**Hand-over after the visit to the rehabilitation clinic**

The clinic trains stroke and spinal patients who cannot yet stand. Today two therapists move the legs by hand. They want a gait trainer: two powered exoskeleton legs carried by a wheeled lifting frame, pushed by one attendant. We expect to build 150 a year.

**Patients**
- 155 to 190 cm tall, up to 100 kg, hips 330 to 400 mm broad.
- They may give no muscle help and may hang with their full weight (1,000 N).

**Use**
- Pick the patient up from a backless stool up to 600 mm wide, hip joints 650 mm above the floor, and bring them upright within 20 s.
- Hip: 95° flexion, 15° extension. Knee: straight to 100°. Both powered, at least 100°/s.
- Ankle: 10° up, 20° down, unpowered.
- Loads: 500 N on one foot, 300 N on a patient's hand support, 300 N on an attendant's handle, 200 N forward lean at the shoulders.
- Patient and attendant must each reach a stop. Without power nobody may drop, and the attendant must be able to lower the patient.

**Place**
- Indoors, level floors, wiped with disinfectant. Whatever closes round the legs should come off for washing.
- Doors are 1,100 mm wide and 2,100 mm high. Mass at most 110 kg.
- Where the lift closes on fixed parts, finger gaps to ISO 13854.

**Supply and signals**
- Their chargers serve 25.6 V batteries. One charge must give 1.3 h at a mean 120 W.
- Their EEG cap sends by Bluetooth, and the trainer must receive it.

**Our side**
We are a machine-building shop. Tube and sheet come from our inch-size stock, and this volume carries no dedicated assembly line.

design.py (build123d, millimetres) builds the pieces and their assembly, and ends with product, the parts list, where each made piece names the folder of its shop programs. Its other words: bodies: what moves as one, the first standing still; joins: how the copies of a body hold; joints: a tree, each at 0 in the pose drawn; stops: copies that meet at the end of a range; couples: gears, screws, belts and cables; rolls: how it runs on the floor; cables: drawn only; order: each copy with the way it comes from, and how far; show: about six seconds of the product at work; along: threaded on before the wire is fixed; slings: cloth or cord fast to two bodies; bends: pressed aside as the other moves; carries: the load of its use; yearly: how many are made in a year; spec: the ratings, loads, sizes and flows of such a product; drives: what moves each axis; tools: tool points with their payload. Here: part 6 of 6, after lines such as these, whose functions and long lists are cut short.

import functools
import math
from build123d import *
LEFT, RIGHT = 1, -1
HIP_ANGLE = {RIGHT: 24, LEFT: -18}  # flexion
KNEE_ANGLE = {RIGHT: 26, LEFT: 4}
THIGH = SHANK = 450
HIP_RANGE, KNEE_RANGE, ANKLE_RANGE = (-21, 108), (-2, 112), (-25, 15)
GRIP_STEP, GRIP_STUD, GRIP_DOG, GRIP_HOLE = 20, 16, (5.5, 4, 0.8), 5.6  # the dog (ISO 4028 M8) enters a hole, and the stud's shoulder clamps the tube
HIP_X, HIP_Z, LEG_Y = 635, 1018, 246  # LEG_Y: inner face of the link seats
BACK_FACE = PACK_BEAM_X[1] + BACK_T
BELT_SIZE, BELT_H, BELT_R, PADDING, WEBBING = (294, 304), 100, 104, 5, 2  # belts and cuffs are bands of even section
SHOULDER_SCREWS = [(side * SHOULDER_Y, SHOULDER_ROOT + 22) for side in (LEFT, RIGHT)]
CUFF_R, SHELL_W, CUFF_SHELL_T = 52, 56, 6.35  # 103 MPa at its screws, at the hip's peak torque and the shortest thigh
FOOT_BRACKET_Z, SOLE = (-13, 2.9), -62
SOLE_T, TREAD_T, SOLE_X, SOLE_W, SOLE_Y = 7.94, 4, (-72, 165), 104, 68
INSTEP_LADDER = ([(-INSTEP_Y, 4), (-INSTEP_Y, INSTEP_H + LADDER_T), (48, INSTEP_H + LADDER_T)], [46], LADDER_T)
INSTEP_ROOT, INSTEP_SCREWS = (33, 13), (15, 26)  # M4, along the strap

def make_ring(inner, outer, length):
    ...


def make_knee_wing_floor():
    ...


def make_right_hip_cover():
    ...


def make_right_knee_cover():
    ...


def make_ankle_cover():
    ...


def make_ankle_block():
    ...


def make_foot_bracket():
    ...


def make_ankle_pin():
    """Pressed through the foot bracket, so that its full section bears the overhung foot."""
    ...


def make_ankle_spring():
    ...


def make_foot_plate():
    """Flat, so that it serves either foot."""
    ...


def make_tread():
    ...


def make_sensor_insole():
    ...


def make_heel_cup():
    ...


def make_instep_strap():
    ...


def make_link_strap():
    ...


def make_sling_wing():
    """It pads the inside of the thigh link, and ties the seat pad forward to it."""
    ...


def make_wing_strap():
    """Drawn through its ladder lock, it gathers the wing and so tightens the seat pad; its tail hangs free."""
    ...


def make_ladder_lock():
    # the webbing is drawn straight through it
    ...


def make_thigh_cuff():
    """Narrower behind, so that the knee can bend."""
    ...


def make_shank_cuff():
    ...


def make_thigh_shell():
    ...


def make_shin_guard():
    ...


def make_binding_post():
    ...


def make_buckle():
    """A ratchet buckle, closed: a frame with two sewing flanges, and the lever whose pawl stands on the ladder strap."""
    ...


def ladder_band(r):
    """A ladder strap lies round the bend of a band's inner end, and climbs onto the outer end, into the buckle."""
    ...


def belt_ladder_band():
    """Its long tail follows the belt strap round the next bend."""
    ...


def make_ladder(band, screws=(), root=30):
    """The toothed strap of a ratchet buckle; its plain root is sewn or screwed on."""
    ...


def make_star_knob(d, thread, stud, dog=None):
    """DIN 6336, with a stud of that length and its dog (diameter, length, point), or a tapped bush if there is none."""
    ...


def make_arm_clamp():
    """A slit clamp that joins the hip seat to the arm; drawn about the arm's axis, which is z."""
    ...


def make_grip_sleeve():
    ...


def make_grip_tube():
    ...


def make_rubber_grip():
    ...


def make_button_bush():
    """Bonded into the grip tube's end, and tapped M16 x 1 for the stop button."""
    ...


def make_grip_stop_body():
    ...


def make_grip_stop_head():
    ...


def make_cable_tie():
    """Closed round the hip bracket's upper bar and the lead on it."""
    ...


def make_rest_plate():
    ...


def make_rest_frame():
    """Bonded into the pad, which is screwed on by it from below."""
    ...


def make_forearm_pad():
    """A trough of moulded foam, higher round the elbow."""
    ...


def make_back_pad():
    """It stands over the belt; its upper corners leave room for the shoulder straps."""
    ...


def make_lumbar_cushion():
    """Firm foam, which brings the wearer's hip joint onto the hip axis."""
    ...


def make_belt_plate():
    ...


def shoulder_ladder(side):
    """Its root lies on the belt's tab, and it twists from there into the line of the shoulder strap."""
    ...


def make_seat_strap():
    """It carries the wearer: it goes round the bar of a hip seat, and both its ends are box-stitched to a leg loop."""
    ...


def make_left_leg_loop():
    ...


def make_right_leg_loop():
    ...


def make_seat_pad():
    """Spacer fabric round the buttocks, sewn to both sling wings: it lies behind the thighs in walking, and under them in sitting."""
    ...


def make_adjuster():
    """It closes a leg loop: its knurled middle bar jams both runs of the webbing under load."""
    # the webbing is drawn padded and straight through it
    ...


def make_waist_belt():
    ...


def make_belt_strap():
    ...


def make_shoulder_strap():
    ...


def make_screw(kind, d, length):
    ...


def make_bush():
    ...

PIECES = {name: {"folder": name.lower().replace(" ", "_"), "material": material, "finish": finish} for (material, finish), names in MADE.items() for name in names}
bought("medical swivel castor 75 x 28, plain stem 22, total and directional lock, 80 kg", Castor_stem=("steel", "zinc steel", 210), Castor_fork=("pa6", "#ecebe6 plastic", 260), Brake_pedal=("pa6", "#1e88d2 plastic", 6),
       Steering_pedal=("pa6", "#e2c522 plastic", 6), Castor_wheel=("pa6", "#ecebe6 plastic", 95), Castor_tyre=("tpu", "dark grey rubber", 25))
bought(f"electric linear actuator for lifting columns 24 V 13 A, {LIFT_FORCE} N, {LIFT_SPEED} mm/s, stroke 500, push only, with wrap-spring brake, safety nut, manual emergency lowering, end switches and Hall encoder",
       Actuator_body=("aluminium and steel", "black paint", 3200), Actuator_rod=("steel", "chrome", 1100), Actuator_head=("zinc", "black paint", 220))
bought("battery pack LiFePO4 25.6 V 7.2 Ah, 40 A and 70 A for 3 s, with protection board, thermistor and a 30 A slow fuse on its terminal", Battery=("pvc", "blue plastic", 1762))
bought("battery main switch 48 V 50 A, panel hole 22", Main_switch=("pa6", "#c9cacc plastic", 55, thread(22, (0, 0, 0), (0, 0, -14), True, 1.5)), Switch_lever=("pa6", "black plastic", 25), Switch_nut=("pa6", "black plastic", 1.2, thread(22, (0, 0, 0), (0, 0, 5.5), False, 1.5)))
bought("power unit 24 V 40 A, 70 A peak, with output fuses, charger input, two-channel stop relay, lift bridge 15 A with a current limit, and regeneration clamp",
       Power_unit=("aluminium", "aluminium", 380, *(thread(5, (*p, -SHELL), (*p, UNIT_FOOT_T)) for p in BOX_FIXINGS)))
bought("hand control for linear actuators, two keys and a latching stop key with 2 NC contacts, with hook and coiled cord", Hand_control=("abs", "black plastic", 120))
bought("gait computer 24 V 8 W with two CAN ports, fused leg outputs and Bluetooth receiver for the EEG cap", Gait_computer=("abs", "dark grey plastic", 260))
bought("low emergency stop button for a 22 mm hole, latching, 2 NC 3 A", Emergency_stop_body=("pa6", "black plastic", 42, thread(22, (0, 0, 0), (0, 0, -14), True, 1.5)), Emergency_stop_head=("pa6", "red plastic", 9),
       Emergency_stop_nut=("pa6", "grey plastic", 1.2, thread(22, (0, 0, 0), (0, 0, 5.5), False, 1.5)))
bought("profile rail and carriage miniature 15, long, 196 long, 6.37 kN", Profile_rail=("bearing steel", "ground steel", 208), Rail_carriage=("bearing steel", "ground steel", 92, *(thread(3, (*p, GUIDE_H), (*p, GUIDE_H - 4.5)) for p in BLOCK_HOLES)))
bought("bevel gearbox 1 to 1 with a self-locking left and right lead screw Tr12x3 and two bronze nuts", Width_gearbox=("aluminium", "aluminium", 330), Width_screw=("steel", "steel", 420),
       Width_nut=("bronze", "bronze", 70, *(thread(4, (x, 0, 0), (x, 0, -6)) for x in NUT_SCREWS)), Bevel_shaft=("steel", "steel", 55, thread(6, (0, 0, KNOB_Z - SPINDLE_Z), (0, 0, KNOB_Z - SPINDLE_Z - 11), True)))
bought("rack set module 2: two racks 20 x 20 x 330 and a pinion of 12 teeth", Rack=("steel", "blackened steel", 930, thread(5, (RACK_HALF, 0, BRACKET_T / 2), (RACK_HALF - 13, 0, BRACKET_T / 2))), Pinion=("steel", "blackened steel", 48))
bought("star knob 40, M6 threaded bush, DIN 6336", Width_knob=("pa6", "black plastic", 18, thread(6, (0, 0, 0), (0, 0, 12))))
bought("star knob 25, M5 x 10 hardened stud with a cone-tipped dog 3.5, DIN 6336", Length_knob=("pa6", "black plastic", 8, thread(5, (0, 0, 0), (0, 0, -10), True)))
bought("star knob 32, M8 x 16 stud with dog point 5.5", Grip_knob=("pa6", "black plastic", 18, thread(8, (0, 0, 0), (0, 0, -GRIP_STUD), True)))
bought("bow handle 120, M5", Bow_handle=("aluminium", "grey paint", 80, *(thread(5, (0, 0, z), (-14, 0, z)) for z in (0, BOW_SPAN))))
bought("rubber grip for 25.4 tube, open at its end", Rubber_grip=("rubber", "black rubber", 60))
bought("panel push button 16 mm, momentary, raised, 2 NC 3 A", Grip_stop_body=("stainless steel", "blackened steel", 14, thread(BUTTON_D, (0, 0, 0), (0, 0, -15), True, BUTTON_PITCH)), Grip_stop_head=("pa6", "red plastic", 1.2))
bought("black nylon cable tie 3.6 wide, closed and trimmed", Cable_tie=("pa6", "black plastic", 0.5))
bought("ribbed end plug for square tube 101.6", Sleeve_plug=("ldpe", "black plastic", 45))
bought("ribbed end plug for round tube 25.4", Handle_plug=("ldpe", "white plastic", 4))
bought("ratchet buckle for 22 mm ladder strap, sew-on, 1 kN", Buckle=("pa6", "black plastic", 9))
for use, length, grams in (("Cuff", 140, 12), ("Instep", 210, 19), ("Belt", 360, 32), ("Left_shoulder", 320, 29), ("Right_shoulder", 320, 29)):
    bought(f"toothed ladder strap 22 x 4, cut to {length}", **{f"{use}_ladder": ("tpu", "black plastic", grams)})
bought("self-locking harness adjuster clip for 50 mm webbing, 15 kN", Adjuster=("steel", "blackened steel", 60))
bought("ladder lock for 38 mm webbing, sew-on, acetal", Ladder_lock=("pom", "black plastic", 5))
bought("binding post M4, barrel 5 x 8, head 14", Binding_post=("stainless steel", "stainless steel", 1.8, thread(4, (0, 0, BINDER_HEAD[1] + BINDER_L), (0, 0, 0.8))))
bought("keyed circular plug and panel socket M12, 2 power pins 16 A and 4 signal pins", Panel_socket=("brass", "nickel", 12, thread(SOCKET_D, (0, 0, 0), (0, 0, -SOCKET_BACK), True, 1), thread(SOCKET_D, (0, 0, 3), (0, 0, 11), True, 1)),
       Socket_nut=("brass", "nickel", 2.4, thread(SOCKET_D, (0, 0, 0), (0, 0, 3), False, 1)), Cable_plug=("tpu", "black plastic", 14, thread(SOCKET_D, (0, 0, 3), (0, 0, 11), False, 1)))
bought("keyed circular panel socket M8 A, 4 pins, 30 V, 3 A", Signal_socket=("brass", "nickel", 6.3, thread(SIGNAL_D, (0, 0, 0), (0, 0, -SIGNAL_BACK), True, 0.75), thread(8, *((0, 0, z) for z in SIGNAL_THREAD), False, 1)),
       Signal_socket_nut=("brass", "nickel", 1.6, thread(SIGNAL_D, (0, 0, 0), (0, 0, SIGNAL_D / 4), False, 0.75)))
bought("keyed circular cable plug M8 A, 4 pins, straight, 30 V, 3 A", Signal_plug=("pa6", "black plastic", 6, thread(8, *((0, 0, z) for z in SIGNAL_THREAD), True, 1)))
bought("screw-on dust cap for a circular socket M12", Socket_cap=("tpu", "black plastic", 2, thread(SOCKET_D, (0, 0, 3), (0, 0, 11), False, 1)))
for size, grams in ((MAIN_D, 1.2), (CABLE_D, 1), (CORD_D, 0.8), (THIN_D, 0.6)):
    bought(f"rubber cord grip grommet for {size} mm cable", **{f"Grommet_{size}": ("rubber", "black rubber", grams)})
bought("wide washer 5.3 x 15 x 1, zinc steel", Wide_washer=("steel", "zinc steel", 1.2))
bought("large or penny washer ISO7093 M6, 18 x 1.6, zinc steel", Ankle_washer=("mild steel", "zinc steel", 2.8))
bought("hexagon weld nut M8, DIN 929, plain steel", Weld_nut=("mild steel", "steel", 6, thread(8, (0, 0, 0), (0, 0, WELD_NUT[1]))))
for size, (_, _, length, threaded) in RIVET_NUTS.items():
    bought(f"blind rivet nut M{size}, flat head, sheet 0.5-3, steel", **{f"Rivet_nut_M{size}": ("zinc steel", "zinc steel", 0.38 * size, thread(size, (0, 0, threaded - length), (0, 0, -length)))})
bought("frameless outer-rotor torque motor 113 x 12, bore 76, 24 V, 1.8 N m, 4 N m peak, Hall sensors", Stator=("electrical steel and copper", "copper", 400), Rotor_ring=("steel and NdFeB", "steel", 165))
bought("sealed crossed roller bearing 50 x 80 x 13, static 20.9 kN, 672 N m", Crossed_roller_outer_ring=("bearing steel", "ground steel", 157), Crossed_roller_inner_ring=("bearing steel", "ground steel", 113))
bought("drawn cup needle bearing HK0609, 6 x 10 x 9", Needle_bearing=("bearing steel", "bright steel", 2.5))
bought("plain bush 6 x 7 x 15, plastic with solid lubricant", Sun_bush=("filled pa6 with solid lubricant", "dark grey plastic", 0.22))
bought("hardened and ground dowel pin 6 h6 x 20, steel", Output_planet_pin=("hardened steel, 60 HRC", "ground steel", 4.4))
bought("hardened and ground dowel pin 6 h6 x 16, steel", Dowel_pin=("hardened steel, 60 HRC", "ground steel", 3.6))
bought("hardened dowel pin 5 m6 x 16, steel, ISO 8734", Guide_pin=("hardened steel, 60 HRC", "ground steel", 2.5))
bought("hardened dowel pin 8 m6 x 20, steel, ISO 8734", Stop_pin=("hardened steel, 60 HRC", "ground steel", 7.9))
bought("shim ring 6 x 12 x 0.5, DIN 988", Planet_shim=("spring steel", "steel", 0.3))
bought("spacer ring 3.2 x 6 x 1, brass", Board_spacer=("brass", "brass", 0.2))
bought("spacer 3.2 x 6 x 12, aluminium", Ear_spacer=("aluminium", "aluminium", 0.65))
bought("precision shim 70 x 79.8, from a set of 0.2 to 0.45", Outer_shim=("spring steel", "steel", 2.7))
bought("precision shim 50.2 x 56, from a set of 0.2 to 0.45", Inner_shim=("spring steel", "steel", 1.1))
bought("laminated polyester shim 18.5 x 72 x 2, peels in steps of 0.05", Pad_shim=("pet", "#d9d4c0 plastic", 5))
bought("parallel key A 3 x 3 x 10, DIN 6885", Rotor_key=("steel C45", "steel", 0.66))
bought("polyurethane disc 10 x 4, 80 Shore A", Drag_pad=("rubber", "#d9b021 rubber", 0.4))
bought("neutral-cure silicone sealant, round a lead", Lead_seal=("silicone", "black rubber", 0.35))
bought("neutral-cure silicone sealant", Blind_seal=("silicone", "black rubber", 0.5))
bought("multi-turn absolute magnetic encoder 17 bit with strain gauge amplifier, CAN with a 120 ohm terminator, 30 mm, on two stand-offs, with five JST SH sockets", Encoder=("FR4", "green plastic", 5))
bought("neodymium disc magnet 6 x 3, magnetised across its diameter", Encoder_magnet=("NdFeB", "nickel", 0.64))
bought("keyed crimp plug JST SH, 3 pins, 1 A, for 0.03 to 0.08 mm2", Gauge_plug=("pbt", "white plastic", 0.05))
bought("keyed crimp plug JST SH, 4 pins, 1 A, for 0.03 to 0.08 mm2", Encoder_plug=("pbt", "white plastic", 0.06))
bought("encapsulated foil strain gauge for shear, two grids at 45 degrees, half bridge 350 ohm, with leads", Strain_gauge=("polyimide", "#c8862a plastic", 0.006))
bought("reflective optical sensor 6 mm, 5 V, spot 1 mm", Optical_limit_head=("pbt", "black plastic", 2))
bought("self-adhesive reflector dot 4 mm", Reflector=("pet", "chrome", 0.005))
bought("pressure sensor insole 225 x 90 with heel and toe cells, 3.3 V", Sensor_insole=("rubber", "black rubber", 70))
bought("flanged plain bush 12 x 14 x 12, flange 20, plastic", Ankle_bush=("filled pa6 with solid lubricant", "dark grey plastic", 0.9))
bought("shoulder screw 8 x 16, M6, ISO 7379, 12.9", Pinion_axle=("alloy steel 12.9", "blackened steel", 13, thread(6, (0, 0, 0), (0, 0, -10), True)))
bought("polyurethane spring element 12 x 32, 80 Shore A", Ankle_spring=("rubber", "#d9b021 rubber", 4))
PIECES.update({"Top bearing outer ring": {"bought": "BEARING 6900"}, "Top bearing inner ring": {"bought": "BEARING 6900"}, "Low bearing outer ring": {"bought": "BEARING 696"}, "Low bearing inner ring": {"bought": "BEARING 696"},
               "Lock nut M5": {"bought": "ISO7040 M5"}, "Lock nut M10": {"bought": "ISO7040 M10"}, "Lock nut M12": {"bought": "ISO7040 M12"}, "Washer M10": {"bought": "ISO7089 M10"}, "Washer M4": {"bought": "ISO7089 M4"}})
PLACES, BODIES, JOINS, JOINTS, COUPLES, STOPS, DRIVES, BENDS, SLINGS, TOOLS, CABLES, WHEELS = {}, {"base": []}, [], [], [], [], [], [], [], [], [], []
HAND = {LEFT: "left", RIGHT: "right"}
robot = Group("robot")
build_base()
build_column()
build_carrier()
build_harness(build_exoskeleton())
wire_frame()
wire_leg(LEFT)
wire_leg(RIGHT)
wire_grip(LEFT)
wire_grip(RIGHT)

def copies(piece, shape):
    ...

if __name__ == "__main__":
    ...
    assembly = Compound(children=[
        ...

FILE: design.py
        *copies("Knee wing floor", make_knee_wing_floor()),  # Knee wing floor
        *copies("Ankle block", make_ankle_block()),  # Ankle block
        *copies("Ankle bush", make_bush()),  # Ankle bush
        *copies("Ankle spring", make_ankle_spring()),  # Ankle spring
        *copies("Foot bracket", make_foot_bracket()),  # Foot bracket
        *copies("Ankle pin", make_ankle_pin()),  # Ankle pin
        *copies("Foot plate", make_foot_plate()),  # Foot plate
        *copies("Heel cup", make_heel_cup()),  # Heel cup
        *copies("Instep strap", make_instep_strap()),  # Instep strap
        *copies("Instep ladder", make_ladder(INSTEP_LADDER, INSTEP_SCREWS)),  # Instep ladder
        *copies("Buckle", make_buckle()),  # Buckle
        *copies("Tread", make_tread()),  # Tread
        *copies("Sensor insole", make_sensor_insole()),  # Sensor insole
        *copies("Button screw M6x20", make_screw("ISO7380", 6, 20)),  # Button screw M6x20
        *copies("Ankle washer", make_ring(6.4, 18, 1.6)),  # Ankle washer
        *copies("Ankle cover", make_ankle_cover()),  # Ankle cover
        *copies("Button screw M6x10", make_screw("ISO7380", 6, 10)),  # Button screw M6x10
        *copies("Cap screw M6x22", make_screw("ISO4762", 6, 22)),  # Cap screw M6x22
        *copies("Shin guard", make_shin_guard()),  # Shin guard
        *copies("Button screw M5x14", make_screw("ISO7380", 5, 14)),  # Button screw M5x14
        *copies("Shank cuff", make_shank_cuff()),  # Shank cuff
        *copies("Binding post", make_binding_post()),  # Binding post
        *copies("Button screw M4x8", make_screw("ISO7380", 4, 8)),  # Button screw M4x8
        *copies("Cuff ladder", make_ladder(ladder_band(CUFF_R + PADDING))),  # Cuff ladder
        *copies("Cap screw M6x40", make_screw("ISO4762", 6, 40)),  # Cap screw M6x40
        *copies("Thigh shell", make_thigh_shell()),  # Thigh shell
        *copies("Thigh cuff", make_thigh_cuff()),  # Thigh cuff
        *copies("Link strap", make_link_strap()),  # Link strap
        *copies("Sling wing", make_sling_wing()),  # Sling wing
        *copies("Wing strap", make_wing_strap()),  # Wing strap
        *copies("Ladder lock", make_ladder_lock()),  # Ladder lock
        *copies("Arm clamp", make_arm_clamp()),  # Arm clamp
        *copies("Cap screw M8x35", make_screw("ISO4762", 8, 35)),  # Cap screw M8x35
        *copies("Right hip cover", make_right_hip_cover()),  # Right hip cover
        *copies("Right knee cover", make_right_knee_cover()),  # Right knee cover
        *copies("Grip sleeve", make_grip_sleeve()),  # Grip sleeve
        *copies("Rest plate", make_rest_plate()),  # Rest plate
        *copies("Cap screw M6x30", make_screw("ISO4762", 6, 30)),  # Cap screw M6x30
        *copies("Rest frame", make_rest_frame()),  # Rest frame
        *copies("Button screw M4x12", make_screw("ISO7380", 4, 12)),  # Button screw M4x12
        *copies("Button screw M6x12", make_screw("ISO7380", 6, 12)),  # Button screw M6x12
        *copies("Forearm pad", make_forearm_pad()),  # Forearm pad
        *copies("Grip tube", make_grip_tube()),  # Grip tube
        *copies("Rubber grip", make_rubber_grip()),  # Rubber grip
        *copies("Button bush", make_button_bush()),  # Button bush
        *copies("Grip stop body", make_grip_stop_body()),  # Grip stop body
        *copies("Grip stop head", make_grip_stop_head()),  # Grip stop head
        *copies("Cable tie", make_cable_tie()),  # Cable tie
        *copies("Grip knob", make_star_knob(32, 8, GRIP_STUD, GRIP_DOG)),  # Grip knob
        *copies("Seat strap", make_seat_strap()),  # Seat strap
        *copies("Left leg loop", make_left_leg_loop()),  # Left leg loop
        *copies("Right leg loop", make_right_leg_loop()),  # Right leg loop

        *copies("Adjuster", make_adjuster()),  # Adjuster
        *copies("Seat pad", make_seat_pad()),  # Seat pad
        *copies("Back pad", make_back_pad()),  # Back pad
        *copies("Waist belt", make_waist_belt()),  # Waist belt
        *copies("Belt strap", make_belt_strap()),  # Belt strap
        *copies("Belt ladder", make_ladder(belt_ladder_band())),  # Belt ladder
        *copies("Belt plate", make_belt_plate()),  # Belt plate
        *copies("Button screw M5x25", make_screw("ISO7380", 5, 25)),  # Button screw M5x25
        *copies("Lumbar cushion", make_lumbar_cushion()),  # Lumbar cushion
        *copies("Left shoulder ladder", shoulder_ladder(LEFT)),  # Left shoulder ladder
        *copies("Right shoulder ladder", shoulder_ladder(RIGHT)),  # Right shoulder ladder
        *copies("Shoulder strap", make_shoulder_strap()),  # Shoulder strap
        *copies("Wide washer", make_ring(5.3, 15, 1)),  # Wide washer
        *copies("Button screw M5x18", make_screw("ISO7380", 5, 18)),  # Button screw M5x18
    ])


def posed(right, left):
    """Flexion of hip, knee and ankle of each leg, as values of the joints."""
    return {f"{HAND[side]} {joint}": angle - drawn[side] for side, angles in ((RIGHT, right), (LEFT, left)) for joint, angle, drawn in zip(("hip", "knee", "ankle"), angles, (HIP_ANGLE, KNEE_ANGLE, {side: 0}))}


def leg_angles(ahead, below):
    """Hip, knee and ankle that put the ankle so far ahead of and below the hip, with the sole as level as the ankle allows; thigh and shank are equally long."""
    lean, bend = math.degrees(math.atan2(ahead, below)), math.degrees(math.acos(math.hypot(ahead, below) / (THIGH + SHANK)))
    return [round(a, 2) for a in (lean + bend, 2 * bend, min(bend - lean, ANKLE_RANGE[1]))]


# The column holds the pelvis level, so the standing knee bends to keep its sole on the floor while the frame rolls over it.
STEP, STEP_AHEAD, STEP_HEIGHT, STEP_POSES, STANCE_HEIGHT = 270, 150, 80, 6, 885
ANKLE_HEIGHT = TREAD_T + SOLE_T - SOLE + 1


def gait(k):
    swinging, share = k // STEP_POSES % 2, k % STEP_POSES / STEP_POSES
    return leg_angles(STEP_AHEAD - STEP * (1 - share if swinging else share), STANCE_HEIGHT - swinging * STEP_HEIGHT * math.sin(math.pi * share))


WALK = [{"move": {**posed(gait(k), gait(k + STEP_POSES)), "lift": round(ANKLE_HEIGHT + STANCE_HEIGHT - HIP_Z, 1), "roll": STEP * k / STEP_POSES}, "seconds": 0.27 if k else 0.5, "steady": True} for k in range(3 * STEP_POSES - 2)]
SIT_AND_RISE = [{"move": {**posed((a, a, 0), (a, a, 0)), "lift": round(ANKLE_HEIGHT + 2 + SHANK + THIGH * math.cos(math.radians(a)) - HIP_Z, 1), "roll": round(WALK[-1]["move"]["roll"] - THIGH * math.sin(math.radians(a)))},
                 "seconds": 0.6 if k == 0 else 0.25 if a >= 70 else 0.15, "steady": True} for k, a in enumerate((*range(10, 80, 10), *range(80, -1, -10)))]

product = {
    "name": "Lower limb rehabilitation exoskeleton on a wheeled lifting frame",
    "yearly": 150,
    "pieces": PIECES,
    "bodies": BODIES,
    "joins": JOINS,
    "joints": JOINTS,
    "stops": STOPS,
    "couples": COUPLES,
    "bends": BENDS,
    "slings": SLINGS,
    "drives": DRIVES,
    "tools": TOOLS,
    "rolls": {"along": [1, 0, 0], "wheels": WHEELS},  # no wheel is driven: the walking feet and the attendant move it
    # Supply: LiFePO4 pack, 25.6 V, with a 30 A slow fuse on its terminal; two cores of 4 mm2 run through the main switch to the power unit (output fuses, regeneration clamp, stop relay).
    # Charging: a 29.2 V 3 A charger plugs into the socket in the small box's end, with the main switch on; the power unit then holds the stop relay open.
    # 25.6 V drive rail, 5 A mean. A joint draws 5.5 A from it at rated torque and full speed, and 12 A for a second at its peak: 11 and 24 A a leg, 22 and 48 A in all.
    # It runs through the stop relay, a 25 A slow fuse and the grey coiled cord (2 x 2.5 and 7 x 0.14 mm2) to the gait computer, and through a 15 A slow fuse for each leg
    # and one cable (2 x 1.5 and 3 x 0.14 mm2; its cores lie in a sleeve inside the housings) to each hip and on to its knee, at XT30 plugs (15 A, 30 A peak) on the drive boards.
    # 25.6 V logic rail, 0.5 A, fused at 1 A, and CAN run in the thin cores to J3 and J4 (JST PH, 2 A, for 0.05 to 0.22 mm2) and stay on after a stop. Each drive board makes its own 12 V, 5 V and 3.3 V.
    # The thick return is the only ground core, so no motor current can take a thin one; if it opens, the board goes dead and the computer, missing it on CAN, drops the stop relay.
    # Hip and knee motors, 8 A rated and 18 A peak: the three-phase bridge of their drive board, by three soldered leads; their Hall sensors: socket J5.
    # Optical limit heads: socket J8 of their drive board. Strain gauges: three leads of 0.03 mm2 and a plug each, to the amplifier on their joint's encoder.
    # Encoders, 50 mA: CAN and 5 V in 4 x 0.08 mm2, plugged at both ends; at the hip from an M8 socket under the pack, at the knee from socket J7. Sensor insoles: 3.3 V and two inputs, at socket J6 of the knee's board.
    # Each leg is one CAN line, from the hip's encoder by the computer and both drive boards to the knee's encoder; the two encoders terminate it.
    # Lift actuator, with its end switches and Hall encoder: the power unit's bridge, by 2 x 1.5 and 4 x 0.14 mm2. It draws 10 A with the heaviest patient, and is cut off at 13 A, which is 4000 N.
    # It only pushes, so it comes down by weight alone. Its wrap-spring brake needs no output, and its ring lowers the patient without power. There is no fan.
    # Stop loop: two channels, each through one NC contact of the pack's button, both grip buttons (4 x 0.14 mm2, M8 sockets under the pack) and the hand control's stop key (black coiled cord).
    # It runs by the computer's terminals and the grey cord to the stop relay, which cuts all five drives, and stays off until the attendant resets it with both lift keys.
    # After a stop the leg loops hold the patient, and the bridges short the windings, so that a raised leg sinks slowly.
    # The EEG cap is the wearer's: it reaches the gait computer by radio.
    "cables": CABLES,
    "order": robot.steps,
    "show": WALK + SIT_AND_RISE,
    "carries": [{"on": ["Left leg loop-1", "Right leg loop-1"], "newtons": 1000}],  # a patient of 100 kg who hangs in the harness
    "spec": {"grams": 85000, "volts": 25.6, "watts": 120, "run_hours": 1.3,
             "loads": [{"on": "Foot plate-1", "newtons": 500}, {"on": "Rubber grip-1", "newtons": 300}, {"on": "Handle-1", "newtons": 300},
                       {"on": "Back plate-1", "newtons": 200, "way": [1, 0, 0], "at": [BACK_FACE, 0, SHOULDER_SCREWS[0][1]]}]},
}
